We supply instruments to builders and repairers of light aircraft whose gyros run on suction. We need a vacuum pressure transducer that turns the suction across the gyros into a voltage for the cockpit indicator.

1. Read the difference between a vacuum line and a reference line, 0 to 10 inHg (34 kPa), as 0.5 to 4.5 V, within 2% of span. Supply is 18 to 32 V; the indicator loads the output with 200 kilohm. Cabin pressure must not affect the reading.
2. Survive 20 inHg (68 kPa) on either line.
3. Both hoses take AS4395 size 4 male flare ends, 7/16-20 UNF. The vacuum hose arrives in line with the unit, the reference hose square to it. Hose nuts are tightened to 7 N m while the fitter holds the unit with a 7/8 inch spanner, then secured with 0.8 mm lockwire.
4. The unit hangs on the vacuum line without a bracket. It must bear a 100 N sideways knock on the side connection or the plug. Mass with plug: 250 g at most.
5. Room: 28 mm wide and high, 140 mm long with the plug on. The side connection may reach 35 mm from the centreline.
6. The wiring standard is MIL-DTL-26482, shell size 8, three contacts. Supply the mating plug with leads. Hose ends must arrive closed against dirt.
7. Works from -40 to +70 °C in damp air; the electronics stay dry. Nobody opens it in service, so no seal in the air paths may need renewal. Leakage of each path: 1e-6 mbar l/s at most.
8. We need 1,000 a year, in batches of about 100, at no more than €400 each. The maker is a precision turning firm with a small electronics bench. Two technicians do all assembly and adjustment, and special tooling may cost €15,000 in total.

**Design reasoning**

**What the brief means in numbers**

- Two percent of 34 kPa is 0.68 kPa, so the error budget is small.
- The worst load is a knock on the plug, because the unit hangs by its far end. The plug ends 110.8 mm behind the vacuum port's thread: 100 N x 0.111 m = 11.1 N m.
- "Never opened" and "damp air" together ask for metal and glass seals.

**Measuring a difference without letting air reach the electronics**

1. **One differential silicon die, with vacuum on its front and reference air on its back.** Two absolute sensors would each span about 100 kPa and share the 0.68 kPa error, which leaves each 0.34% of its range. One die sees only the difference, so cabin pressure cancels.

2. **Three separate rooms.** The simplest reference path would fill the rear of the case with reference air. That brings damp air onto the board. Instead, a U-shaped tube carries the air from the side port to the die's back, and the electronics get their own welded room.

3. **A glass-sealed header carries the die.** Its shell, four pins and centre tube are Kovar, fused into borosilicate glass 3.3, the same glass as the die's support. A stainless shell would shrink about five times as much as this glass. The shell wall is 1.8 mm round the glass and keeps it in compression, by an estimated 40 MPa, still to be tested.

4. **The header hangs by its rear flange.** Behind the glass, the shell narrows to a neck with a 0.8 mm wall. Strain from the weld and from the spanner has to pass this neck. The rest of the shell has 0.1 mm of play all round.

**Hose loads and the steel case**

5. **316L stainless throughout the case.** It welds without filler, and the 250 g limit leaves room for it: the unit comes to about 200 g. Aluminium would be lighter but would need another way to join the Kovar header.

6. **Vacuum port, hexagon and sensor seat are one piece.** Hose torque passes straight from thread to spanner. At the port's thread relief, 9.2 mm outside and 4.4 mm inside, the section modulus is 72 mm³. The plug knock gives 11,100 / 72 = about 154 MPa there. Annealed 316L yields at 170 MPa or more, so this section has little margin.

7. **The side port is a separate fitting, welded in.** It ends 30.4 mm from the axis. Turned in one piece with the body, it would need 61 mm bar for a 25.4 mm case. Its weld is meant to be 1.5 mm deep, but the round body leaves only about 1.1 mm of seat at the shallowest places. Round a 10 mm foot, that is at least 35 mm². The hose nut's 7 N m puts 1,400 N on it, or 40 MPa.

8. **A thin sleeve closes the case.** It is skimmed from DN 20 pipe to 25.4 mm, with a 1 mm wall, so no long bore is cut from solid bar. The plug knock bends its front seam with 100 N x 81.3 mm = 8.1 N m. A weld 0.4 mm deep carries that at about 42 MPa.

**Fitting the reference tube and board into 28 mm**

9. **The U spans 8.5 mm**, from the header's centre tube to a stub tube beside it. The tube is 1.5 mm with a 1.1 mm bore, bent to a radius of 4.25 mm, nearly three diameters. Its two sockets, 1.6 and 1.7 mm, take up 0.15 mm of span error either way.

10. **The stub is nickel 200.** It welds to the steel body and takes solder without plating. The stainless U is nickel plated for the same solder.

11. **A round board, 21 mm across, lies behind the U.** The header's pins run straight through it, so there is no connector or flexible link. A moulded spacer holds the board 2 mm clear of the bow. The pins stand on a 2.4 x 3.6 mm rectangle, which stops a quarter-turn error.

12. **Some of the length goes to wire.** Nearly 24 mm between board and closure holds a service loop, so the connector can be soldered while it stands clear of the case. A polyester liner keeps wires and parts off the sleeve.

**From millivolts to 4.5 V**

13. The regulated 5 V feeds the 5 kilohm bridge through resistors: 5 x 5 / 15.2 = 1.64 V. At 20 mV/V for 35 kPa, the die gives 31.8 mV at 10 inHg. A gain of 128.1 makes 4.07 V, on top of a zero of 0.507 V. The 200 kilohm indicator receives 98.4% of the sum, or 4.5 V. Resistors selected for each unit trim it, which suits batches of 100.

**What we buy**

- Sensing die on its glass support
- Woven filter discs, 40 micron, one in each air path
- Hermetic receptacle and plug to the wiring standard
- Threaded shipping caps and cable ties

**How the pieces are made**

- **Port body:** turned from both ends; hexagon, side socket and passages milled; lockwire hole drilled in a jig.
- **Side fitting, closure, header shell, stub:** turned from bar.
- **Sleeve:** turned from pipe, with a weld seat bored in each end.
- **Pins and header tube:** cut from wire and drawn tube. The reference tube is cut and bent.
- **Header glass:** a pressed preform, fused in a furnace with a jig that places the pins.
- **Spacer:** injection moulded. It is drafted for two plain halves without slides, which keeps its mould cheap.
- **Label and liner:** die cut from film.

**Assembly, air paths first**

1. Lay a filter in the side socket. Weld in the side fitting and stub tube, then clean.
2. Fuse shell, glass, tube and pins; plate the header; fire on the die at 430 °C.
3. Drop in the second filter and the header. Weld the header's flush seam while nothing bridges it.
4. Solder the U with tin-silver and helium-test both paths.
5. Bond in the spacer and wired board, solder the pins, and adjust over temperature.
6. Weld the receptacle to the closure.
7. Slide on the lined sleeve, solder and stake the three wires, then weld both case seams.
8. Wire the plug; fit label, plug and caps.

**Check against the brief**

1. *Signal:* 0.5 to 4.5 V by calculation; 2% accuracy and the 18 to 32 V range to be tested. Cabin pressure cancels: met.
2. *68 kPa:* to be tested. The die has no travel stop and relies on its own strength, so it must be ordered to bear three times its range from either side.
3. *Hoses:* both flare ends to standard, at 90 degrees: met. A nut's 7 N m shears its port's root at 7,000 / 145 = 48 MPa, half of what yields it: met. Hexagon 22.2 mm across flats: met. Lockwire: met for the vacuum hose's nut, by a 1.2 mm hole in the hexagon. That hole lies on the far side from the side port, so the side nut's wire must run round the body: to be tested. If it works slack, the body needs a second hole near the side port.
4. *Knock:* the side fitting's own root sees 100 N x 14 mm / 72 mm³ = 19 MPa, its weld about 22 MPa, and the vacuum port's root at worst 48 MPa, when a knock square to both ports bends it (31 MPa) and twists it (21 MPa). Yield is 170 MPa: met there. For the plug, 154 MPa at the vacuum port's root is close to yield, and the connector's weld is not worked out: to be tested. First the relief's square corners need radii, the body needs bar with a certified higher yield, and the weld needs its sum. *Mass:* about 200 g of the 250 g allowed: met.
5. *Room:* 25.5 mm across with the label, 122.8 mm long with plug (124 with the cap on), side port 30.4 mm from the axis (31.6 capped), against 28, 140 and 35 mm: met.
6. *Wiring and caps:* shell 8, three contacts, mating plug with three leads, a cap on each flare end: met. The plug is cadmium plated; a market that bans cadmium needs it in zinc-nickel.
7. *Temperature, dryness and leakage:* to be tested. *No seal to renew:* met; the air paths are closed by welds, glass, frit and solder. The price is that a faulty unit can't be repaired.
8. *Cost and tooling:* not costed. Pipe for the sleeve, a separate side fitting, catalogue connectors and a plain spacer mould serve them. Before release, a unit must be priced against €400 and the tooling against €15,000. *Two technicians:* not shown to be enough for 1,000 a year; the steps must be timed, and it must be settled who does the laser welding and furnace work.

design.py (build123d, millimetres) builds the pieces and their assembly, and ends with product, the parts list, where each made piece names the folder of its shop programs. Its other words: bodies: what moves as one, the first standing still; joins: how the copies of a body hold; joints: a tree, each at 0 in the pose drawn; after: joints that move first; holds_by: the pair that keeps a setting, or hand, or load; stops: copies that meet at the end of a range; followers: pushed along until they touch; order: each copy with the way it comes from, and how far; show: about six seconds of the product at work; stands: false if it is held, hung or bolted down; mounted: what a wall, door or bench holds; comes_out: pulls right out; pushed: stays until it is moved on; bends: pressed aside as the other moves; part_of: the larger machine; in_place: wound, tied or threaded where it sits; yearly: how many are made in a year; spec: the ratings, loads, sizes and flows of such a product; harnesses: wires and cables with their ends, holds and runs, cut to length.

FILE: design.py
"""Aircraft vacuum transducer, 0 to 10 inHg differential, 0.5 to 4.5 V, with its bayonet plug and shipping caps."""
import math

from build123d import *


# Round pieces are built about z. Their profiles are lists of (diameter, z).
SLIP = 0.05  # play of a spigot in its seat
EDGE, SEAM_EDGE = 0.3, 0.15  # chamfers: usual, and at a weld seam
DRAFT = 1

# Case
CASE_D = 25.4
CLOSURE_L, SLEEVE_L, ROUND_L, HEX_L = 1.5, 48, 19.5, 8
HEX_AF, HEX_CHAMFER = 22.2, 0.6
HEX_RUNOUT = 0.6  # the shoulder's chamfer runs out in the hexagon's corners
LOCKWIRE_D, LOCKWIRE_R = 1.2, 10
SLEEVE_BORE, SEAT_D, SEAT_L, SEAT_LEAD = 23.4, 23.8, 6.5, 0.8  # weld seats, which lead the spacer into the bore
SPIGOT_L, CLOSURE_SPIGOT_L = 6, 2  # the long one keeps sensor and spacer away from the seam
LABEL_L, LABEL_WRAP, LABEL_T, LABEL_AT, LABEL_START = 33, 170, 0.1, 4.5, -8
LINER_L, LINER_WRAP, LINER_T, LINER_AT = 18, 358, 0.2, 9.5  # ends short of the spacer, which insulates from there on

# Both ports: AS4395 size 4 flare end, with the 7/16-20 UNF thread of SAE J514
PORT_D, PORT_PITCH, PORT_L, PORT_BORE = 11.11, 1.27, 14, 4.4
FLARE_ANGLE, FLARE_TIP_D, FLARE_D, FLARE_NOSE_L = 37, 4.9, 9.1, 3.4
PORT_RELIEF_D, PORT_RELIEF_L, PORT_LEAD = 9.2, 2, 1
SIDE_Z, SIDE_R, FOOT_D, FOOT_L = 7, 10, 10, 6  # the side fitting's socket and foot

# Shipping caps, catalogue parts
CAP_D, CAP_L, CAP_FLOOR, CAP_ROUND, CAP_DRAFT = 13.1, 15, 1.2, 0.8, 0.6
CAP_RIM_D, CAP_RIM_L = 13.5, 0.7
RIBS, RIB_D, RIB_H, RIB_L, RIB_TURN = 4, 1.2, 0.4, 10.5, 12
CAP_THREAD_L = 10

# Sensor and its passages
RECESS_D, RECESS_L, BORE_D = 22.3, 1, 3
HEADER_D, HEADER_L, HEADER_PLAY, HEADER_FLANGE_D, HEADER_FLANGE_T = 11, 9, 0.2, 12, 0.8  # hangs by its flange, flush with the recess
NECK_D, NECK_L, HEADER_NOSE = 7.8, 2, 0.7  # the neck keeps the strain of weld and spanner from the glass; the nose meets only the mesh
HEADER_BORE, HEADER_LIP_D, HEADER_LIP_L, GLASS_T = 7.4, 6.2, 3.5, 3  # the thick wall keeps the glass squeezed round pins and tube
FILTER_D, FILTER_T, FILTER_SEAT_L, PLENUM_L = 9.8, 0.38, 0.4, 1
DIE_SIZE, DIE_H, MEMBRANE_W, MEMBRANE_Z, MEMBRANE_T = (4, 5), 1.4, 2, 1, 0.1
LEAD_D, LEAD_L, LEAD_IN_DIE = 0.5, 25, 0.5
DIE_HOLE = 0.7  # takes the plated pins where the fused glass leaves them
LEAD_PITCH = (2.4, 3.6)  # unequal, which keys die and board; half a turn leaves the signal's sign as it is
HEADER_TUBE_D, HEADER_TUBE_WALL = 2, 0.2
TUBE_D, TUBE_WALL, TUBE_LEG, TUBE_SPAN, TUBE_LAP = 1.5, 0.2, 7.5, 8.5, 3
STUB_D, STUB_L, STUB_SEAT_L, STUB_SOCKET, STUB_BORE = 3, 6, 2, 1.7, 1.2  # the two sockets take up 0.15 of the U's span either way
PASSAGE_D = 1.5

# Board and spacer
BOARD_D, BOARD_T = 21, 1.6
SPACER_D, SPACER_L, SPACER_WALL, REBATE_D, REBATE_L, NOTCH_W, NOTCH_L = 22.7, 16.5, 1.4, 21.3, 1, 5, 6
LEAD_HOLE, WIRE_HOLE, WIRE_PITCH, WIRE_ROW_X = 0.8, 0.8, 2.54, -7.2

# Receptacle, a catalogue part: MIL-DTL-26482 shell 8. Stations (_AT) count rearward from the closure.
BARREL_D, BASE_D, BASE_T = 12, 15.8, 0.6
BAYONETS, BAYONET_D, BAYONET_AT, KEY_TURN = 3, 2, 8.5, 110
BAYONET_R, BAYONET_L, BAYONET_HEAD_D, BAYONET_HEAD_T = 7.15, 1.9, 2.5, 0.25  # headed, set from inside
BARREL_BORE, BARREL_END_AT, FLOOR_AT, PILOT_D, PILOT_L = 9.2, 11.2, 2.8, 10, 3
KEYWAYS = {0: 3.2, 105: 1.6, 140: 1.6, 215: 1.6, 265: 1.6}  # angle: width
KEYWAY_D = 10.4
SEAL_D, SEAL_LIP_D, SEAL_AT = 7.5, 6.5, -1
BARRIER_D, BARRIER_H = 2.4, 0.2  # on the face seal, round each pin: the plug's insert squeezes them 20%
CONTACTS, CONTACT_R, CONTACT_D, CONTACT_L, CONTACT_TIP_AT = 3, 1.9, 1, 13, 7.6  # layout 8-33, size 20
PIN_CUP_D, PIN_CUP_L, PIN_CUP_BORE, PIN_CUP_DEPTH = 1.6, 3, 1.1, 2.5

# Plug, a catalogue part: its shell and what that holds
NOSE_D, NOSE_BORE, KEY_D, KEY_PLAY, KEY_AT = 9.05, 7.4, 10.2, 0.15, 3.4
FLANGE_D, FLANGE_AT, FLANGE_L = 15.9, 12, 2
HUB_D, HUB_L = 12.2, 1.2  # stops the thrust washer before the wave spring is overstrained
TAIL_D, TAIL_PITCH, TAIL_AT, TAIL_END_AT, TAIL_BORE = 11.11, 0.907, 19.3, 25, 8.2  # 7/16-28 UNEF
TAIL_RELIEF_D, TAIL_RELIEF_L = 9.9, 1.85
GASKET_D, GASKET_BORE, GASKET_T = 11.8, 8.8, 1  # as cut: it is stretched 3% and squeezed 20%
SHOULDER_AT, INSERT_END_AT = 12.5, 16
SOCKET_D, SOCKET_L, SOCKET_DEPTH, COLLAR_D, COLLAR_L, CUP_D, CUP_L = 2, 12.8, 5.5, 2.5, 0.8, 1.8, 4
COLLAR_Z = 4  # the sockets are bonded in the insert, their collars shut in on both sides
TINE_SET, TINE_SLIT, ENTRY_D = 0.04, 0.3, 1.4
GROMMET_L, GROMMET_TIP_D, GROMMET_CONE_L, GROMMET_HOLE = 14.5, 7.9, 3.5, 1.35  # the ferrule closes its tip by 14%
BEAD_D, BEAD_Z, BEAD_L = 9.1, 0.5, 2  # seals in the shell: the rubber round the solder cups is squeezed 25%
FERRULE_D, FERRULE_END_D, FERRULE_L, FERRULE_MOUTH, FERRULE_THROAT = 10, 9.6, 5.8, 8.3, 6.7
SPRING_D, SPRING_BORE, SPRING_T, SPRING_H, WAVES = 15.7, 12.8, 0.25, 1.7, 3  # 2.4 high when free: 28 N locked, 39 N on the crests
WASHER_D, WASHER_BORE, WASHER_T = 15.7, 11.4, 0.5
RETAINER_D, RETAINER_BORE, RETAINER_T, RETAINER_ARC, RETAINER_GROOVE = 16.8, 13.5, 1, 335, 1.1

# Coupling ring, from its mouth
RING_AT, RING_L, RING_FRONT_D, RING_REAR_D = 3, 19, 17, 17.5
BAND_D, BAND_L, BANDS, DIAMONDS, KNURL_HELIX, KNURL_DEPTH = 18.6, 2.8, (7.4, 12.2), 48, 30, 0.25
SIGHT_D = 2.5
RING_BORE, CHAMBER_D, CHAMBER_Z, GASKET_ROOM_D, GASKET_ROOM_Z = 12.2, 16, 8.8, 13.2, 7.5
LOCK_TURN, TRACK_D, TRACK_W, DETENT = 120, 14.7, 3, 0.3
ENTRY_ARC, ENTRY_L, CREST_ARC, OVERRUN, STOP_ARC = 3, 1.5, 15, 1, 2  # the pin meets its track's end just past the notch
RAMP_D, RAMP_W, RAMP_LEAD = 14.6, 2.65, 16

# Rear nut, from its mouth
NUT_AT, NUT_L, NUT_D, GRIP_D, GRIP_L, FLUTES, FLUTE_DEPTH = 19.8, 12, 13, 13.6, 4.5, 64, 0.25
NUT_BORE, NUT_THREAD_L, NUT_RELIEF_D, NUT_RELIEF_L, NUT_LIP_D, NUT_LIP_T = 10.2, 5.5, 11.3, 1.5, 7.5, 1

# Coiled leads
COIL = [(-47.5, 10.5, 11.5), (-58, 17.5, 10), (-70.5, 16, 8), (-80, 6.5, 6), (-83.5, -4.5, 5), (-83.5, -13.5, 4.3),
        (-78, -22, 3.5), (-68, -24, 3.5), (-58.5, -20, 3.5), (-49, -13.5, 5), (-42.5, -6, 8), (-42, 2, 10.5)]
COIL_TURNS, TIE_TURN, COIL_LAY, LEAD_LAY, LEAD_TWIST = 2, 0.46, 1.45, 0.8, 540
CUT_ENDS = [[-83.5, -35, 2], [-82, -35.5, 2], [-81, -51, 1]]
TIE_BUNDLE, TIE_W, TIE_T, TIE_HEAD = 5.6, 2.5, 1, (5, 4.7, 3.6)

# Worked out from the sizes above
SEAM_X = CLOSURE_L + SLEEVE_L
HEX_END = ROUND_L + HEX_L
RECESS_Z = RECESS_L - SPIGOT_L
FILTER_Z = RECESS_Z + HEADER_L
PLENUM_Z = FILTER_Z + FILTER_SEAT_L
DIE_Z = RECESS_Z + HEADER_LIP_L + GLASS_T
MOUTH_Z = RECESS_Z + STUB_SEAT_L - STUB_L
HEADER_TUBE_L = DIE_Z - MOUTH_Z
BOARD_Z = RECESS_Z - SPACER_L + REBATE_L
WAIST_Z = SPACER_L - NOTCH_L  # the spacer's bore is drafted both ways from the level of the notch's floor
CROSS_L, PASSAGE_L = SIDE_R - TUBE_SPAN + PASSAGE_D, SIDE_Z - RECESS_Z
FACE_SEAL_T = FLOOR_AT - SEAL_AT - GLASS_T
PORT_THREAD = (PORT_RELIEF_L, PORT_L - FLARE_NOSE_L)
SPRING_AT = FLANGE_AT + FLANGE_L
WASHER_AT = SPRING_AT + SPRING_H
RETAINER_Z = WASHER_AT + WASHER_T - RING_AT
NOTCH_Z = BAYONET_AT - RING_AT - BAYONET_D / 2
CREST_Z = NOTCH_Z + DETENT
TRACK_R = (TRACK_D - TRACK_W) / 2
ENTERED = (LOCK_TURN - 2 * CREST_ARC) * RAMP_LEAD / 360
SPRING_TRAVEL, RING_FLOAT = SPRING_H - HUB_L, FLANGE_AT - RING_AT - CHAMBER_Z
INSERT_L = INSERT_END_AT - FLOOR_AT


def land(d, z0, z1, start=0, end=0):
    """A length of one diameter with its two chamfers; in a bore they are negative."""
    corners = [(d - 2 * start, z0), (d, z0 + abs(start)), (d, z1 - abs(end)), (d - 2 * end, z1)]
    return list(dict.fromkeys(corners))


def drafted(d, z0, z1, angle=DRAFT):
    return [(d, z0), (d - 2 * (z1 - z0) * math.tan(math.radians(angle)), z1)]


def flare_end(z):
    start, end = PORT_THREAD
    cone = (FLARE_D - FLARE_TIP_D) / 2 / math.tan(math.radians(FLARE_ANGLE))
    return (land(PORT_RELIEF_D, z, z + start) + land(PORT_D, z + start, z + end - PORT_LEAD)
            + land(FLARE_D, z + end, z + PORT_L - cone) + [(FLARE_TIP_D, z + PORT_L)])


BODY_OUT = (land(SEAT_D - SLIP, -SPIGOT_L, 0, EDGE) + land(CASE_D, 0, ROUND_L, SEAM_EDGE, EDGE)
            + land(CASE_D, ROUND_L + HEX_RUNOUT, HEX_END - HEX_CHAMFER) + [(HEX_AF - EDGE, HEX_END)] + flare_end(HEX_END))
BODY_SEATS = (land(RECESS_D, -SPIGOT_L, RECESS_Z) + land(HEADER_FLANGE_D, RECESS_Z, RECESS_Z + HEADER_FLANGE_T)
              + land(HEADER_D + HEADER_PLAY, RECESS_Z + HEADER_FLANGE_T, FILTER_Z) + land(FOOT_D, FILTER_Z, PLENUM_Z)
              + land(HEADER_BORE, PLENUM_Z, PLENUM_Z + PLENUM_L))
BODY_IN = BODY_SEATS + land(BORE_D, BODY_SEATS[-1][1], ROUND_L) + land(PORT_BORE, ROUND_L, HEX_END + PORT_L)
FITTING_OUT = land(FOOT_D - SLIP, 0, FOOT_L, SEAM_EDGE) + flare_end(FOOT_L)
FITTING_IN = land(PORT_BORE, 0, FOOT_L + PORT_L)
SLEEVE_OUT = land(CASE_D, 0, SLEEVE_L, SEAM_EDGE, SEAM_EDGE)
SLEEVE_IN = (land(SEAT_D, 0, SEAT_L) + land(SLEEVE_BORE, SEAT_L + SEAT_LEAD, SLEEVE_L - SEAT_L - SEAT_LEAD)
             + land(SEAT_D, SLEEVE_L - SEAT_L, SLEEVE_L))
CLOSURE_OUT = land(CASE_D, 0, CLOSURE_L, EDGE, SEAM_EDGE) + land(SEAT_D - SLIP, CLOSURE_L, CLOSURE_L + CLOSURE_SPIGOT_L, 0, EDGE)
CLOSURE_IN = land(PILOT_D, 0, CLOSURE_L + CLOSURE_SPIGOT_L, -EDGE, -EDGE)
HEADER_OUT = (land(HEADER_FLANGE_D - SLIP, 0, HEADER_FLANGE_T) + land(NECK_D, HEADER_FLANGE_T, HEADER_FLANGE_T + NECK_L)
              + land(HEADER_D, HEADER_FLANGE_T + NECK_L, HEADER_L, 0, HEADER_NOSE))
HEADER_IN = land(HEADER_LIP_D, 0, HEADER_LIP_L) + land(HEADER_BORE, HEADER_LIP_L, HEADER_L)
STUB_OUT = land(STUB_D - SLIP, 0, STUB_L, SEAM_EDGE, SEAM_EDGE)
STUB_IN = land(STUB_SOCKET, 0, TUBE_LAP) + land(STUB_BORE, TUBE_LAP, STUB_L)
RECEPTACLE_OUT = land(PILOT_D - SLIP, -PILOT_L, 0, EDGE) + land(BASE_D, 0, BASE_T) + land(BARREL_D, BASE_T, BARREL_END_AT, 0, SEAM_EDGE)
RECEPTACLE_IN = land(SEAL_LIP_D, -PILOT_L, SEAL_AT) + land(SEAL_D, SEAL_AT, FLOOR_AT) + land(BARREL_BORE, FLOOR_AT, BARREL_END_AT, 0, -EDGE)
BAYONET_OUT = land(BAYONET_HEAD_D, 0, BAYONET_HEAD_T) + land(BAYONET_D, BAYONET_HEAD_T, BAYONET_L, 0, EDGE)
PLUG_OUT = (land(NOSE_D, FLOOR_AT, FLANGE_AT, EDGE) + land(FLANGE_D, FLANGE_AT, SPRING_AT, SEAM_EDGE) + land(HUB_D, SPRING_AT, SPRING_AT + HUB_L)
            + land(TAIL_D, SPRING_AT + HUB_L, TAIL_AT - TAIL_RELIEF_L) + land(TAIL_RELIEF_D, TAIL_AT - TAIL_RELIEF_L, TAIL_AT)
            + land(TAIL_D, TAIL_AT, TAIL_END_AT, 0, 2 * EDGE))
PLUG_IN = land(NOSE_BORE, FLOOR_AT, SHOULDER_AT) + land(TAIL_BORE, SHOULDER_AT, TAIL_END_AT, 0, -EDGE)
RING_OUT = (land(RING_FRONT_D, 0, BANDS[0], EDGE) + land(BAND_D, BANDS[0], BANDS[0] + BAND_L)
            + land(RING_REAR_D, BANDS[0] + BAND_L, BANDS[1]) + land(BAND_D, BANDS[1], BANDS[1] + BAND_L)
            + land(RING_REAR_D, BANDS[1] + BAND_L, RING_L, 0, EDGE))
RING_IN = land(RING_BORE, 0, GASKET_ROOM_Z, -EDGE) + land(GASKET_ROOM_D, GASKET_ROOM_Z, CHAMBER_Z) + land(CHAMBER_D, CHAMBER_Z, RING_L)
NUT_OUT = land(NUT_D, 0, NUT_L - GRIP_L, SEAM_EDGE) + land(GRIP_D, NUT_L - GRIP_L, NUT_L, 0, 1.5 * EDGE)
NUT_IN = (land(TAIL_D, 0, NUT_THREAD_L) + land(NUT_RELIEF_D, NUT_THREAD_L, NUT_THREAD_L + NUT_RELIEF_L)
          + land(NUT_BORE, NUT_THREAD_L + NUT_RELIEF_L, NUT_L - NUT_LIP_T) + land(NUT_LIP_D, NUT_L - NUT_LIP_T, NUT_L, 0, -EDGE))
CAP_OUT = land(CAP_RIM_D, 0, CAP_RIM_L) + drafted(CAP_D, CAP_RIM_L, CAP_L, CAP_DRAFT)
CAP_IN = [(PORT_D, 0)] + drafted(PORT_D, CAP_THREAD_L, CAP_L - CAP_FLOOR - EDGE) + [(PORT_D - 3 * EDGE, CAP_L - CAP_FLOOR)]
SPACER_REAR_IN = drafted(REBATE_D, 0, REBATE_L) + drafted(SPACER_D - 2 * SPACER_WALL, REBATE_L, WAIST_Z)
SPACER_IN = SPACER_REAR_IN[:-1] + drafted(*SPACER_REAR_IN[-1], SPACER_L, -DRAFT)
SOCKET_OUT = land(CUP_D, -CUP_L, COLLAR_Z) + land(COLLAR_D, COLLAR_Z, COLLAR_Z + COLLAR_L) + land(SOCKET_D, COLLAR_Z + COLLAR_L, SOCKET_L)
GROMMET_OUT = (land(TAIL_BORE, 0, BEAD_Z) + land(BEAD_D, BEAD_Z + 0.4 * BEAD_L, BEAD_Z + 0.6 * BEAD_L)
               + land(TAIL_BORE, BEAD_Z + BEAD_L, GROMMET_L - GROMMET_CONE_L) + [(GROMMET_TIP_D, GROMMET_L)])
FERRULE_IN = [(FERRULE_MOUTH, 0), (FERRULE_THROAT, FERRULE_L)]


def half_section(outside, inside=None):
    """The sketch between two profiles, or between one and the axis."""
    corners = outside + (inside or land(0, outside[0][1], outside[-1][1]))[::-1]
    with BuildSketch(Plane.XZ) as sketch:
        Polygon(*[(d / 2, z) for d, z in corners], align=None)
    return sketch.sketch


def make_port_body():
    with BuildPart() as body:
        revolve(half_section(BODY_OUT, BODY_IN))
        with BuildSketch(Plane.XY.offset(ROUND_L)):
            Circle(CASE_D)
            RegularPolygon(HEX_AF / 2, 6, major_radius=False, mode=Mode.SUBTRACT)
        extrude(amount=HEX_L, mode=Mode.SUBTRACT)
        with Locations(Location((-LOCKWIRE_R, 0, ROUND_L + HEX_L / 2), (90, 0, 0))):
            Hole(LOCKWIRE_D / 2)
        with BuildSketch(Plane.YZ.offset(SIDE_R)), Locations((0, SIDE_Z)):  # socket for the side fitting
            Circle(FOOT_D / 2)
        extrude(amount=FOOT_L, mode=Mode.SUBTRACT)
        with BuildSketch(Plane.YZ.offset(SIDE_R)), Locations((0, SIDE_Z)):  # cross drilling
            Circle(BORE_D / 2)
        extrude(amount=-CROSS_L, mode=Mode.SUBTRACT)
        with Locations(Location((TUBE_SPAN, 0, RECESS_Z), (180, 0, 0))):  # the stub's seat, and the passage that meets the cross drilling
            CounterBoreHole(PASSAGE_D / 2, STUB_D / 2, STUB_SEAT_L, PASSAGE_L)
    return body.part


def turned(outside, inside=None, arc=360):
    with BuildPart() as piece:
        revolve(half_section(outside, inside), revolution_arc=arc)
    return piece.part


def make_side_fitting():
    return turned(FITTING_OUT, FITTING_IN)


def make_sleeve():
    return turned(SLEEVE_OUT, SLEEVE_IN)


def make_rear_closure():
    return turned(CLOSURE_OUT, CLOSURE_IN)


def make_label():
    with BuildPart() as label:
        revolve(half_section(land(CASE_D + 2 * LABEL_T, 0, LABEL_L), land(CASE_D, 0, LABEL_L)), revolution_arc=LABEL_WRAP)
    return label.part


def make_liner():
    with BuildPart() as liner:
        d = SLEEVE_BORE - SLIP
        revolve(half_section(land(d, 0, LINER_L), land(d - 2 * LINER_T, 0, LINER_L)), revolution_arc=LINER_WRAP)
    return liner.part


def make_shipping_cap():
    with BuildPart() as cap:
        revolve(half_section(CAP_OUT))
        fillet(cap.edges().sort_by(Axis.Z)[-1], CAP_ROUND)
        with BuildSketch(), PolarLocations(CAP_D / 2 + RIB_H - RIB_D / 2, RIBS):
            Circle(RIB_D / 2)
        extrude(amount=RIB_L, taper=CAP_DRAFT)
        revolve(half_section(CAP_IN), mode=Mode.SUBTRACT)
    return cap.part


def make_filter():
    with BuildPart() as mesh:
        with BuildSketch():
            Circle(FILTER_D / 2)
            with GridLocations(1.2, 1.2, 4, 4):  # the weave
                Rectangle(0.9, 0.9, mode=Mode.SUBTRACT)
        extrude(amount=FILTER_T)
    return mesh.part


def make_header_shell():
    return turned(HEADER_OUT, HEADER_IN)


def make_header_glass():
    with BuildPart() as glass:
        with BuildSketch():
            Circle((HEADER_BORE - SLIP) / 2)
            Circle((HEADER_TUBE_D + SLIP) / 2, mode=Mode.SUBTRACT)
            with GridLocations(*LEAD_PITCH, 2, 2):
                Circle((LEAD_D + SLIP) / 2, mode=Mode.SUBTRACT)
        extrude(amount=GLASS_T)
    return glass.part


def make_header_tube():
    return turned(land(HEADER_TUBE_D, 0, HEADER_TUBE_L), land(HEADER_TUBE_D - 2 * HEADER_TUBE_WALL, 0, HEADER_TUBE_L))


def make_header_pin():
    return turned(land(LEAD_D, 0, LEAD_L))


def make_sensing_die():
    with BuildPart() as die:
        with BuildSketch():
            Rectangle(*DIE_SIZE)
        extrude(amount=DIE_H)
        with BuildSketch(Plane.XY, Plane.XY.offset(MEMBRANE_Z + MEMBRANE_T)):  # the support's opening, and the etched well
            Rectangle(MEMBRANE_W, MEMBRANE_W)
        extrude(amount=MEMBRANE_Z, mode=Mode.SUBTRACT)
        with BuildSketch(), GridLocations(*LEAD_PITCH, 2, 2):  # contact holes
            Circle(DIE_HOLE / 2)
        extrude(amount=LEAD_IN_DIE, mode=Mode.SUBTRACT)
    return die.part


def make_reference_tube():
    with BuildPart() as tube:
        with BuildLine(Plane.XZ):
            leg = Line((0, 0), (0, -TUBE_LEG))
            bow = JernArc(leg @ 1, leg % 1, TUBE_SPAN / 2, 180)
            Line(bow @ 1, (TUBE_SPAN, 0))
        with BuildSketch():
            Circle(TUBE_D / 2)
            Circle(TUBE_D / 2 - TUBE_WALL, mode=Mode.SUBTRACT)
        sweep()
    return tube.part


def make_stub_tube():
    return turned(STUB_OUT, STUB_IN)


def make_spacer():
    with BuildPart() as spacer:
        revolve(half_section(drafted(SPACER_D, 0, SPACER_L), SPACER_IN))
        with BuildSketch(Plane.YZ), Locations((0, SPACER_L - NOTCH_L / 2)):  # clears the stub tube
            Trapezoid(NOTCH_W, NOTCH_L, 90 - 3 * DRAFT, rotation=180)
        extrude(amount=SPACER_D, mode=Mode.SUBTRACT)
    return spacer.part


def make_board():
    with BuildPart() as board:
        with BuildSketch():
            Circle(BOARD_D / 2)
            with GridLocations(*LEAD_PITCH, 2, 2):
                Circle(LEAD_HOLE / 2, mode=Mode.SUBTRACT)
            with Locations((WIRE_ROW_X, 0)), GridLocations(0, WIRE_PITCH, 1, CONTACTS):
                Circle(WIRE_HOLE / 2, mode=Mode.SUBTRACT)
        extrude(amount=BOARD_T)
    return board.part


def keyed(root_d, tip_d, play=0):
    """A circle with the five polarising keys."""
    with BuildSketch() as sketch:
        for angle, width in KEYWAYS.items():
            Rectangle(tip_d, width - play, rotation=angle, align=(Align.MIN, Align.CENTER))
        Circle(tip_d / 2, mode=Mode.INTERSECT)
        Circle(root_d / 2)
    return sketch.sketch


def make_receptacle_shell():
    with BuildPart() as shell:
        revolve(half_section(RECEPTACLE_OUT, RECEPTACLE_IN))
        with BuildSketch(Plane.XY.offset(FLOOR_AT)):
            add(keyed(SEAL_D, KEYWAY_D))
        extrude(amount=BARREL_END_AT, mode=Mode.SUBTRACT)
        with PolarLocations(BAYONET_R - BAYONET_L, BAYONETS), Locations(Location((0, 0, BAYONET_AT), (0, -90, 0))):
            CounterBoreHole(BAYONET_D / 2, BAYONET_HEAD_D / 2, BAYONET_HEAD_T, BAYONET_L)
    return shell.part


def make_bayonet_pin():
    return turned(BAYONET_OUT)


def make_receptacle_glass():
    with BuildPart() as glass:
        with BuildSketch():
            Circle((SEAL_D - SLIP) / 2)
            with PolarLocations(CONTACT_R, CONTACTS, 60):
                Circle((CONTACT_D + SLIP) / 2, mode=Mode.SUBTRACT)
        extrude(amount=GLASS_T)
    return glass.part


def make_face_seal():
    with BuildPart() as seal:
        with BuildSketch():
            Circle((SEAL_D - SLIP) / 2)
        extrude(amount=FACE_SEAL_T)
        with PolarLocations(CONTACT_R, CONTACTS, 60):
            Cylinder(BARRIER_D / 2, FACE_SEAL_T + BARRIER_H, align=None)
            Hole(CONTACT_D / 2)
    return seal.part


def make_contact_pin():
    with BuildPart() as pin:
        revolve(half_section(land(PIN_CUP_D, 0, PIN_CUP_L) + land(CONTACT_D, PIN_CUP_L, CONTACT_L, 0, EDGE)))
        with Locations(Rot(180, 0, 0)):
            Hole(PIN_CUP_BORE / 2, PIN_CUP_DEPTH)  # solder cup
    return pin.part


def make_plug_shell():
    with BuildPart() as shell:
        extrude(keyed(NOSE_BORE, BARREL_D, KEY_PLAY), FLANGE_AT)
        keys = (KEY_AT, BARREL_END_AT - EDGE)
        revolve(half_section(land(KEY_D, *keys, EDGE), land(TAIL_BORE, *keys)), mode=Mode.INTERSECT)
        revolve(half_section(PLUG_OUT, PLUG_IN))
    return shell.part


def knurl_groove(hand):
    with BuildPart() as groove:
        with BuildSketch(Location((BAND_D / 2, 0, 0), (hand * KNURL_HELIX, 0, 0))):
            RegularPolygon(KNURL_DEPTH, 4)
        extrude(amount=0.75 * BAND_L, both=True)
    return groove.part


def track(z, start, end):
    """The slot along which a bayonet pin passes between two angles."""
    with BuildSketch(Plane.XY.offset(z)) as slot:
        SlotArc(Edge.make_circle(TRACK_R, start_angle=start, end_angle=end), TRACK_W)
    return slot.sketch


def bayonet_groove():
    """From the entry slot, up the helical ramp and over the crest to the stop."""
    arc, turn = 360 * RAMP_W / RAMP_LEAD, 360 * (CREST_Z + RAMP_W) / RAMP_LEAD
    with BuildSketch() as section:
        with BuildLine():
            rim = CenterArc((0, 0), RAMP_D / 2, -CREST_ARC - turn, arc)
            Polyline(rim @ 1, rim @ 1 / 2, rim @ 0 / 2, rim @ 0)
        make_face()
    with BuildPart() as groove:
        add(Solid.extrude_linear_with_rotation(section.face(), (0, 0, 0), (0, 0, CREST_Z + RAMP_W), turn))
        extrude(track(0, -LOCK_TURN - ENTRY_ARC, ENTRY_ARC - LOCK_TURN), ENTRY_L, dir=(0, 0, 1))
        extrude(track(CREST_Z, -2 * CREST_ARC, OVERRUN), CHAMBER_Z, dir=(0, 0, 1))
    return groove.part


def make_coupling_ring():
    with BuildPart() as ring:
        revolve(half_section(RING_OUT, RING_IN))
        back = RETAINER_Z + RETAINER_T
        revolve(half_section(land(RETAINER_D, back - RETAINER_GROOVE, back)), mode=Mode.SUBTRACT)
        groove = bayonet_groove()
        with PolarLocations(0, BAYONETS):
            add(groove, mode=Mode.SUBTRACT)
        with PolarLocations(RING_FRONT_D / 2, BAYONETS), Locations(Location((0, 0, NOTCH_Z + SIGHT_D / 2), (0, 90, 0))):
            Hole(SIGHT_D / 2, TRACK_W)  # each sight hole notches a crest: the detent
        for hand in (-1, 1):
            cut = knurl_groove(hand)
            with Locations(*[(0, 0, z + BAND_L / 2) for z in BANDS]), PolarLocations(0, DIAMONDS):
                add(cut, mode=Mode.SUBTRACT)
    return ring.part


def fluted():
    """The section of the straight knurl."""
    with BuildSketch() as sketch:
        Circle(GRIP_D / 2)
        with PolarLocations(GRIP_D / 2, FLUTES):
            RegularPolygon(FLUTE_DEPTH, 4, mode=Mode.SUBTRACT)
    return sketch.sketch


def make_rear_nut():
    with BuildPart() as nut:
        extrude(fluted(), NUT_L)
        revolve(half_section(NUT_OUT, NUT_IN), mode=Mode.INTERSECT)
    return nut.part


def make_wave_spring():
    lift = (SPRING_H - SPRING_T) / 2
    turns = [math.radians(a) for a in range(0, 360, 10)]
    rims = [Edge.make_spline([(d / 2 * math.cos(a), d / 2 * math.sin(a), lift + lift * math.cos(WAVES * a)) for a in turns], periodic=True)
            for d in (SPRING_BORE, SPRING_D)]
    with BuildPart() as spring:
        extrude(Face.make_surface_from_curves(*rims), SPRING_T, dir=(0, 0, 1))
    return spring.part


def make_thrust_washer():
    return turned(land(WASHER_D, 0, WASHER_T), land(WASHER_BORE, 0, WASHER_T))


def make_retaining_ring():
    return turned(land(RETAINER_D, 0, RETAINER_T), land(RETAINER_BORE, 0, RETAINER_T), RETAINER_ARC)


def make_gasket():
    return turned(land(GASKET_D, 0, GASKET_T), land(GASKET_BORE, 0, GASKET_T))


def make_insert():
    step, cavity = INSERT_END_AT - SHOULDER_AT, turned(SOCKET_OUT + land(ENTRY_D, SOCKET_L, INSERT_L))
    with BuildPart() as insert:
        revolve(half_section(land(TAIL_BORE, 0, step) + land(NOSE_BORE, step, INSERT_L)))
        with PolarLocations(CONTACT_R, CONTACTS, 60):
            add(cavity, mode=Mode.SUBTRACT)
    return insert.part


def make_socket_contact():
    with BuildPart() as socket:
        revolve(half_section(SOCKET_OUT))
        with Locations((0, 0, SOCKET_L)):
            CounterSinkHole(CONTACT_D / 2 - TINE_SET, CONTACT_D / 2 + EDGE, SOCKET_DEPTH)
            Box(TINE_SLIT, SOCKET_D, 2 * SOCKET_DEPTH, mode=Mode.SUBTRACT)  # two tines, set in so that they press on the pin
    return socket.part


def make_grommet():
    with BuildPart() as grommet:
        revolve(half_section(GROMMET_OUT))
        with Locations(Rot(180, 0, 0)), PolarLocations(CONTACT_R, CONTACTS, 60):
            CounterBoreHole(GROMMET_HOLE / 2, CUP_D / 2, CUP_L)
    return grommet.part


def make_ferrule():
    return turned([(FERRULE_D, 0), (FERRULE_END_D, FERRULE_L)], FERRULE_IN)


def make_cable_tie():
    r = TIE_BUNDLE / 2
    with BuildPart() as tie:
        with Locations((r + TIE_HEAD[2] / 2 + TIE_T / 10, 0, 0)):
            Box(TIE_HEAD[2], TIE_HEAD[0], TIE_HEAD[1])
            fillet(tie.edges(), TIE_T / 2)
            Box(TIE_HEAD[2], 2 * TIE_T, TIE_W + TIE_T / 2, mode=Mode.SUBTRACT)
            Box(TIE_HEAD[2], TIE_T, TIE_W)  # the tail, cut flush
        revolve(half_section(land(TIE_BUNDLE + 2 * TIE_T, -TIE_W / 2, TIE_W / 2), land(TIE_BUNDLE, -TIE_W / 2, TIE_W / 2)))
    return tie.part


# Frames. The transducer lies along x with its side port toward +y.
FLIP = Rot(180, 0, 0)
CASE = Plane((0, 0, CASE_D / 2), x_dir=(0, 1, 0), z_dir=(1, 0, 0)).location
BODY = CASE * Pos(Z=SEAM_X)
SIDE = BODY * Pos(SIDE_R + FILTER_T, 0, SIDE_Z) * Rot(0, 90, 0)
BOARD = BODY * Pos(Z=BOARD_Z) * FLIP
REAR = CASE * Rot(Z=KEY_TURN) * FLIP
CAP_ON = Pos(Z=PORT_L + CAP_FLOOR - CAP_L) * Rot(Z=RIB_TURN)
CONTACT_PLACES = [REAR * p for p in PolarLocations(CONTACT_R, CONTACTS, -60, -360)]  # A, B, C
COIL_PATH = Edge.make_spline(COIL, periodic=True)


def on_coil(turn):
    """z runs along the leads, x points out of the coil."""
    along = COIL_PATH % (turn % 1)
    return Plane(COIL_PATH @ (turn % 1), x_dir=along.cross(Vector(0, 0, 1)), z_dir=along).location

if __name__ == "__main__":
    cap, mesh, header_pin, bayonet_pin = make_shipping_cap(), make_filter(), make_header_pin(), make_bayonet_pin()
    contact_pin, socket, tie = make_contact_pin(), make_socket_contact(), make_cable_tie()
    assembly = Compound(children=[
        BODY * make_port_body(),  # Port body-1
        SIDE * make_side_fitting(),  # Side fitting-1
        BODY * Pos(Z=PLENUM_Z - FILTER_T) * mesh,  # Filter-1
        SIDE * Pos(Z=-FILTER_T) * mesh,  # Filter-2
        BODY * Pos(Z=RECESS_Z) * make_header_shell(),  # Header shell-1
        BODY * Pos(Z=DIE_Z - GLASS_T) * make_header_glass(),  # Header glass-1
        *[BODY * p * Pos(Z=DIE_Z + LEAD_IN_DIE - LEAD_L) * header_pin for p in GridLocations(*LEAD_PITCH, 2, 2)],  # Header pin
        BODY * Pos(Z=DIE_Z) * make_sensing_die(),  # Sensing die-1
        BODY * Pos(Z=MOUTH_Z) * make_header_tube(),  # Header tube-1
        BODY * Pos(TUBE_SPAN, 0, MOUTH_Z) * make_stub_tube(),  # Stub tube-1
        BODY * Pos(Z=MOUTH_Z + TUBE_LAP) * make_reference_tube(),  # Reference tube-1
        BODY * Pos(Z=RECESS_Z - SPACER_L) * make_spacer(),  # Spacer-1
        BOARD * make_board(),  # Board-1
        CASE * Pos(Z=LINER_AT) * make_liner(),  # Liner-1
        CASE * Pos(Z=CLOSURE_L) * make_sleeve(),  # Sleeve-1
        CASE * Pos(Z=LABEL_AT) * Rot(Z=LABEL_START) * make_label(),  # Label-1
        CASE * make_rear_closure(),  # Rear closure-1
        REAR * make_receptacle_shell(),  # Receptacle shell-1
        *[REAR * p * Pos(Z=BAYONET_AT) * Rot(0, 90, 0) * bayonet_pin for p in PolarLocations(BAYONET_R - BAYONET_L, BAYONETS)],  # Bayonet pin
        REAR * Pos(Z=SEAL_AT) * make_receptacle_glass(),  # Receptacle glass-1
        REAR * Pos(Z=SEAL_AT + GLASS_T) * make_face_seal(),  # Face seal-1
        *[p * Pos(Z=CONTACT_TIP_AT - CONTACT_L) * contact_pin for p in CONTACT_PLACES],  # Contact pin
        REAR * make_plug_shell(),  # Plug shell-1
        REAR * Pos(Z=FLANGE_AT - GASKET_T) * make_gasket(),  # Gasket-1
        REAR * Pos(Z=RING_AT) * make_coupling_ring(),  # Coupling ring-1
        REAR * Pos(Z=SPRING_AT) * make_wave_spring(),  # Wave spring-1
        REAR * Pos(Z=WASHER_AT) * make_thrust_washer(),  # Thrust washer-1
        REAR * Pos(Z=RING_AT + RETAINER_Z) * make_retaining_ring(),  # Retaining ring-1
        REAR * Pos(Z=INSERT_END_AT) * FLIP * make_insert(),  # Insert-1
        *[p * Pos(Z=INSERT_END_AT) * FLIP * socket for p in CONTACT_PLACES],  # Socket contact
        REAR * Pos(Z=INSERT_END_AT) * make_grommet(),  # Grommet-1
        REAR * Pos(Z=NUT_AT + NUT_L - NUT_LIP_T - FERRULE_L) * make_ferrule(),  # Ferrule-1
        REAR * Pos(Z=NUT_AT) * make_rear_nut(),  # Rear nut-1
        BODY * Pos(Z=HEX_END) * CAP_ON * cap,  # Shipping cap-1
        SIDE * Pos(Z=FOOT_L) * CAP_ON * cap,  # Shipping cap-2
        on_coil(0) * Rot(Z=-75) * tie,  # Cable tie-1
        on_coil(TIE_TURN) * Rot(Z=-12) * tie,  # Cable tie-2
    ])


def point(frame, x=0, y=0, z=0):
    return [round(v, 3) for v in (frame * Pos(x, y, z)).position]


def copies(name, count):
    return [f"{name}-{n + 1}" for n in range(count)]


def thread(male, d, pitch, z0, z1):
    return {"male": male, "d": d, "pitch": pitch, "from": [0, 0, z0], "to": [0, 0, z1]}


def made(name, material, finish, **more):
    return {name: {"folder": name.lower().replace(" ", "_"), "material": material, "finish": finish, **more}}


def bought(name, unit, material, finish, grams, **more):
    return {name: {"bought": unit, "material": material, "finish": finish, "grams": grams, **more}}


def put(names, way, travel):
    return {"put": [names] if isinstance(names, str) else names, "from": way, "travel": travel}


STEEL, ALLOY, GLASS, KOVAR = "stainless steel 316L", "aluminium 6061-T6", "borosilicate glass 3.3", "nickel alloy Kovar"
SPRING_STEEL, OLIVE = "stainless spring steel 301", "#7d7148 plated aluminium"
RECEPTACLE = "hermetic connector receptacle MIL-DTL-26482 8-33P, stainless, weld mount, solder cups"
PLUG = "connector plug MIL-DTL-26482 MS3116E8-33S, olive drab cadmium, lubricated coupling"
FORE, AFT, ASIDE = [1, 0, 0], [-1, 0, 0], [0, 1, 0]
HEADER_PINS, BAYONET_PINS = copies("Header pin", 4), copies("Bayonet pin", BAYONETS)
CONTACT_PINS, SOCKETS = copies("Contact pin", CONTACTS), copies("Socket contact", CONTACTS)
CAP_OFF, PLUG_OFF = 360 * 13, 14
RECEPTACLE_PARTS = ["Receptacle shell-1", *BAYONET_PINS, "Receptacle glass-1", "Face seal-1", *CONTACT_PINS]
PLUG_CORE = ["Plug shell-1", "Gasket-1", "Wave spring-1", "Insert-1", *SOCKETS, "Grommet-1", "Ferrule-1", "Rear nut-1"]
RETAINER = ["Thrust washer-1", "Retaining ring-1"]
SERVICE_LOOP = [point(CASE * Rot(Z=90 - 45 * n), 8.5, z=16 - 2.5 * n) for n in range(4)]
NETS = {"A": "VIN", "B": "GND", "C": "OUT"}


def stake(on, angle, r, x):
    """A bead of silicone over the inner wires, where they run round the case's axis."""
    frame = CASE * Rot(Z=angle)
    return {"by": "glue", "on": on, "at": point(frame, r, z=x), "along": [round(-v, 3) for v in frame.y_axis.direction]}


def lead(n, pin):
    """One of three twisted wires: from its socket through the grommet, round the coil and through both ties to its cut end."""
    turns = [k / 36 for k in range(round(36 * (COIL_TURNS + TIE_TURN)) + 2)]
    coil = [point(on_coil(t) * Rot(Z=120 * t) * Pos(COIL_LAY) * Rot(Z=120 * n + LEAD_TWIST * t), LEAD_LAY) for t in turns]
    return {"name": f"Lead {pin}", "after": SOCKETS[n],
            "ends": {"socket": {"on": SOCKETS[n], "by": "solder", "at": point(CONTACT_PLACES[n], z=INSERT_END_AT + CUP_L), "out": AFT},
                     "aircraft": {"by": "open", "body": "plug", "at": CUT_ENDS[n], "out": ASIDE}},
            "runs": [{"via": ["socket", 0, point(CONTACT_PLACES[n], z=NUT_AT + NUT_L + 1), *coil, "aircraft"], "dressed": True}],
            "wires": [[NETS[pin], "socket.1", "aircraft.1", "AWG20 PTFE white", 0.01]]}


product = {
    "name": "Aircraft vacuum transducer",
    "yearly": 1000,
    "part_of": "aircraft gyro vacuum system",
    "stands": False,
    "mounted": ["Port body-1"],
    "pieces": {
        **made("Port body", STEEL, "stainless steel", threads=[thread(True, PORT_D, PORT_PITCH, *[HEX_END + z for z in PORT_THREAD])]),
        **made("Side fitting", STEEL, "stainless steel", threads=[thread(True, PORT_D, PORT_PITCH, *[FOOT_L + z for z in PORT_THREAD])]),
        **made("Sleeve", STEEL, "stainless steel"),
        **made("Rear closure", STEEL, "stainless steel"),
        **made("Label", "polyester film", "#00a6ee plastic", flexible=True),
        **made("Liner", "polyester film", "white plastic", flexible=True),
        **made("Header shell", KOVAR, "gold"),
        **made("Header glass", GLASS, "glass"),  # the same glass as the die's support, so both shrink alike
        **made("Header pin", KOVAR, "gold"),
        **made("Header tube", KOVAR, "gold"),
        **made("Reference tube", STEEL, "nickel"),
        **made("Stub tube", "nickel alloy 200", "nickel"),  # welds to the body, and takes solder bare
        **made("Spacer", "PBT-GF30 V0", "black plastic"),
        **made("Board", "FR4", "green plastic"),
        **bought("Sensing die", "piezoresistive silicon sensor cell on borosilicate support, 4 x 5, 35 kPa differential, 5 kilohm bridge, "
                 "20 mV/V, offset within 10 mV/V", GLASS, "dark grey plastic", 0.05),  # silicon on glass
        **bought("Filter", "woven wire filter disc 9.8, plain Dutch weave 50 x 250, 40 micron", STEEL, "stainless steel", 0.07),
        **bought("Receptacle shell", RECEPTACLE, STEEL, "polished stainless steel", 6),
        **bought("Bayonet pin", RECEPTACLE, STEEL, "polished stainless steel", 0.05),
        **bought("Receptacle glass", RECEPTACLE, GLASS, "glass", 0.3),
        **bought("Face seal", RECEPTACLE, "silicone", "red rubber", 0.04),
        **bought("Contact pin", RECEPTACLE, KOVAR, "gold", 0.1),
        **bought("Plug shell", PLUG, ALLOY, OLIVE, 2.6, threads=[thread(True, TAIL_D, TAIL_PITCH, TAIL_AT, TAIL_END_AT)]),
        **bought("Coupling ring", PLUG, ALLOY, OLIVE, 3.6),
        **bought("Rear nut", PLUG, ALLOY, OLIVE, 1.5, threads=[thread(False, TAIL_D, TAIL_PITCH, 0, NUT_THREAD_L)]),
        **bought("Wave spring", PLUG, SPRING_STEEL, "stainless steel", 0.1, flexible=True),
        **bought("Thrust washer", PLUG, "stainless steel 304", "stainless steel", 0.4),
        **bought("Retaining ring", PLUG, SPRING_STEEL, "stainless steel", 0.6, flexible=True),
        **bought("Gasket", PLUG, "silicone", "red rubber", 0.06),  # 30 Shore A: 18 N squeeze it
        **bought("Insert", PLUG, "rubber CR", "black rubber", 0.7),
        **bought("Socket contact", PLUG, "beryllium copper", "gold", 0.3, flexible=True),
        **bought("Grommet", PLUG, "rubber CR", "black rubber", 1),
        **bought("Ferrule", PLUG, "PA6", "white plastic", 0.2),
        **bought("Shipping cap", "threaded protective cap for a 7/16-20 flare fitting", "LDPE", "#f5372c plastic", 0.7,
                 threads=[thread(False, PORT_D, PORT_PITCH, 0, CAP_THREAD_L)]),
        **bought("Cable tie", "cable tie 2.5 x 100, nylon, 80 N", "pa66", "black plastic", 0.3, flexible=True),
    },
    "bodies": {
        "case": ["Port body-1"],
        "plug": [*PLUG_CORE, *copies("Cable tie", 2)],
        "retainer": RETAINER,
        "ring": ["Coupling ring-1"],
        "axial cap": ["Shipping cap-1"],
        "side cap": ["Shipping cap-2"],
    },
    "joins": [
        # laser welds without filler: 1.5 deep round the side fitting, which takes the hose nut's 7 N m; 0.4 on stub, header and case.
        # The header's is a flush butt seam, welded along the axis before the reference tube bridges it.
        *[[piece, "Port body-1", "weld"] for piece in ("Side fitting-1", "Stub tube-1", "Header shell-1", "Sleeve-1")],
        ["Receptacle shell-1", "Rear closure-1", "weld"], ["Rear closure-1", "Sleeve-1", "weld"],
        # glaze joints: the sealing furnace fuses the glass to the bare, oxidised Kovar, and the header is plated afterwards
        *[["Header glass-1", metal, "glue"] for metal in ["Header shell-1", "Header tube-1", *HEADER_PINS]],
        # a second firing, at 430 C: a glaze joint of frit under the die, and gold-germanium solder in its contact holes
        ["Header glass-1", "Sensing die-1", "glue"], *[[pin, "Sensing die-1", "solder"] for pin in HEADER_PINS],
        # tin-silver solder, a ring preform at each mouth
        ["Reference tube-1", "Header tube-1", "solder"], ["Reference tube-1", "Stub tube-1", "solder"],
        *[[pin, "Board-1", "solder"] for pin in HEADER_PINS],
        # silicone inside the case, and the label's own adhesive
        ["Spacer-1", "Port body-1", "glue"], ["Board-1", "Spacer-1", "glue"], ["Liner-1", "Sleeve-1", "glue"], ["Label-1", "Sleeve-1", "glue"],
        # bonded by the plug's maker; the rear nut gets thread-locking compound once the leads are in
        *[["Insert-1", other, "glue"] for other in ["Plug shell-1", *SOCKETS]], ["Rear nut-1", "Plug shell-1", "glue"],
    ],
    "joints": [
        # the pins place the ring along the axis; the plug floats in the ring against the wave spring
        {"name": "unplug", "type": "slide", "on": "case", "moves": "retainer", "at": point(REAR, z=BAYONET_AT), "axis": AFT,
         "range": [-SPRING_TRAVEL, PLUG_OFF], "comes_out": True, "after": {"unlock": LOCK_TURN}},
        {"name": "detent", "type": "slide", "on": "retainer", "moves": "plug", "at": point(REAR, z=SPRING_AT), "axis": AFT, "range": [-RING_FLOAT, SPRING_TRAVEL]},
        {"name": "unlock", "type": "hinge", "on": "retainer", "moves": "ring", "at": point(REAR, z=RING_AT + RETAINER_Z), "axis": AFT,
         "holds_by": ["Coupling ring-1", "Bayonet pin-1"]},  # a third of a turn from its stop frees it; only then it turns all round
        {"name": "axial cap", "type": "screw", "on": "case", "moves": "axial cap", "at": point(BODY, z=HEX_END), "axis": FORE,
         "pitch": PORT_PITCH, "range": [0, CAP_OFF], "comes_out": True},
        {"name": "side cap", "type": "screw", "on": "case", "moves": "side cap", "at": point(SIDE, z=FOOT_L), "axis": ASIDE,
         "pitch": PORT_PITCH, "range": [0, CAP_OFF], "comes_out": True},
    ],
    "followers": [{"joint": "unplug", "between": ["Coupling ring-1", "Bayonet pin-1"], "pushed": True},
                  {"joint": "detent", "between": ["Plug shell-1", "Receptacle shell-1", "Coupling ring-1"], "toward": -1}],
    "bends": [["Wave spring-1", "Thrust washer-1"], *zip(SOCKETS, CONTACT_PINS)],
    "stops": [
        {"joint": "detent", "at": SPRING_TRAVEL, "between": ["Thrust washer-1", "Plug shell-1"]},
        {"joint": "unlock", "at": -STOP_ARC, "between": ["Coupling ring-1", "Bayonet pin-1"]},
        {"joint": "axial cap", "at": 0, "between": ["Shipping cap-1", "Port body-1"]},
        {"joint": "side cap", "at": 0, "between": ["Shipping cap-2", "Side fitting-1"]},
    ],
    "order": [
        {"group": "header", "steps": [
            {"put": ["Header shell-1"]}, put("Header glass-1", FORE, 10), put("Header tube-1", FORE, 15),
            put(HEADER_PINS, FORE, 30), put("Sensing die-1", FORE, 8)]},
        {"put": ["Port body-1"]}, put("Filter-2", ASIDE, 6), put("Side fitting-1", ASIDE, 6), put("Stub tube-1", AFT, 6),
        put("Filter-1", AFT, 12), put("@header", AFT, 16), put("Reference tube-1", AFT, 20),
        put("Spacer-1", AFT, 22), put("Board-1", AFT, 8),
        {"group": "sleeve", "steps": [{"put": ["Sleeve-1"]}, put("Liner-1", AFT, 30)]},
        put("@sleeve", AFT, 25),
        {"group": "closure", "steps": [{"put": RECEPTACLE_PARTS}, put("Rear closure-1", FORE, 8)]},
        put("@closure", AFT, 8), put("Label-1", [0, -0.3, 1], 15),
        put([*PLUG_CORE, *RETAINER, "Coupling ring-1"], AFT, PLUG_OFF),
        put("Shipping cap-1", FORE, 16), put("Shipping cap-2", ASIDE, 16),
        {"put": copies("Cable tie", 2), "in_place": "tied"},
    ],
    "spec": {
        "mates": [["Port body-1", "AS4395 size 4 flare", point(BODY, z=HEX_END + PORT_L), FORE],
                  ["Side fitting-1", "AS4395 size 4 flare", point(SIDE, z=FOOT_L + PORT_L), ASIDE],
                  ["Receptacle shell-1", "MIL-DTL-26482 shell 8", point(REAR, z=BARREL_END_AT), AFT]],
        "vacuum": ["Port body-1", "Header shell-1"], "mbar": 330, "bar": 0.68, "meets": ["air"], "range_c": [-40, 70],
        "wetted": ["Port body-1", "Side fitting-1", "Filter-1", "Filter-2", "Header shell-1", "Header glass-1", "Sensing die-1",
                   "Header tube-1", "Reference tube-1", "Stub tube-1"],
        "volts": 28, "watts": 0.2, "grams": 200,
        # both ways end at the diaphragm: they pass on pressure, 0.68 bar of suction at most, and no steady flow
        "flows": [{"of": "air", "bar": 0.68, "in": point(BODY, z=HEX_END + PORT_L - 1), "out": point(BODY, z=DIE_Z + DIE_H + 0.5), "bore": 0.7},
                  {"of": "air", "bar": 0.68, "in": point(SIDE, z=FOOT_L + PORT_L - 1), "out": point(BODY, z=DIE_Z + MEMBRANE_Z / 2), "bore": 0.7}],
        "loads": [{"in": "Port body-1", "bar": 0.68}, {"joint": "unlock", "newton_metres": 0.9},
                  {"on": "Side fitting-1", "newtons": 100, "way": FORE}, {"on": "Rear nut-1", "newtons": 100, "way": ASIDE}],
    },
    "harnesses": [
        {"name": "Inner wires", "after": "Board-1",  # soldered into the board before it is bonded in; each ends in its own pin's cup
         "ends": {"board": {"board": "Board-1", "ref": "J1", "out": AFT},
                  "pins": {"on": "Contact pin-1", "by": "solder", "out": FORE, "at": point(REAR, z=CONTACT_TIP_AT - CONTACT_L),
                           "pins": {pin: point(p, z=CONTACT_TIP_AT - CONTACT_L) for pin, p in zip(NETS, CONTACT_PLACES)}}},
         # staked next to both ends, so that the loop which lets the closure stand off bends no solder joint
         "holds": {"wall": stake("Liner-1", 135, 10.2, 18), "closure": stake("Rear closure-1", -90, 8.5, 4.8)},
         "runs": [["board", 14, "wall", 40, *SERVICE_LOOP, "closure", 16, "pins"]],
         "wires": [[net, f"board.{n + 1}", f"pins.{pin}", f"AWG26 PTFE {colour}", 0.01]
                   for n, ((pin, net), colour) in enumerate(zip(NETS.items(), ("red", "black", "white")))]},
        *[lead(n, pin) for n, pin in enumerate(NETS)],
    ],
    "show": [
        {"move": {"unlock": LOCK_TURN}, "seconds": 0.8}, {"move": {"unplug": PLUG_OFF}, "seconds": 0.8},
        {"move": {"axial cap": CAP_OFF, "side cap": CAP_OFF}, "seconds": 2.5},
        {"move": {"unplug": ENTERED}, "seconds": 0.8},
        {"move": {"unlock": 0}, "seconds": 1.2},  # the ramps draw the plug home
        {"move": {"unplug": 0}, "seconds": 0.2},  # the spring pulls the notches onto the pins
    ],
}
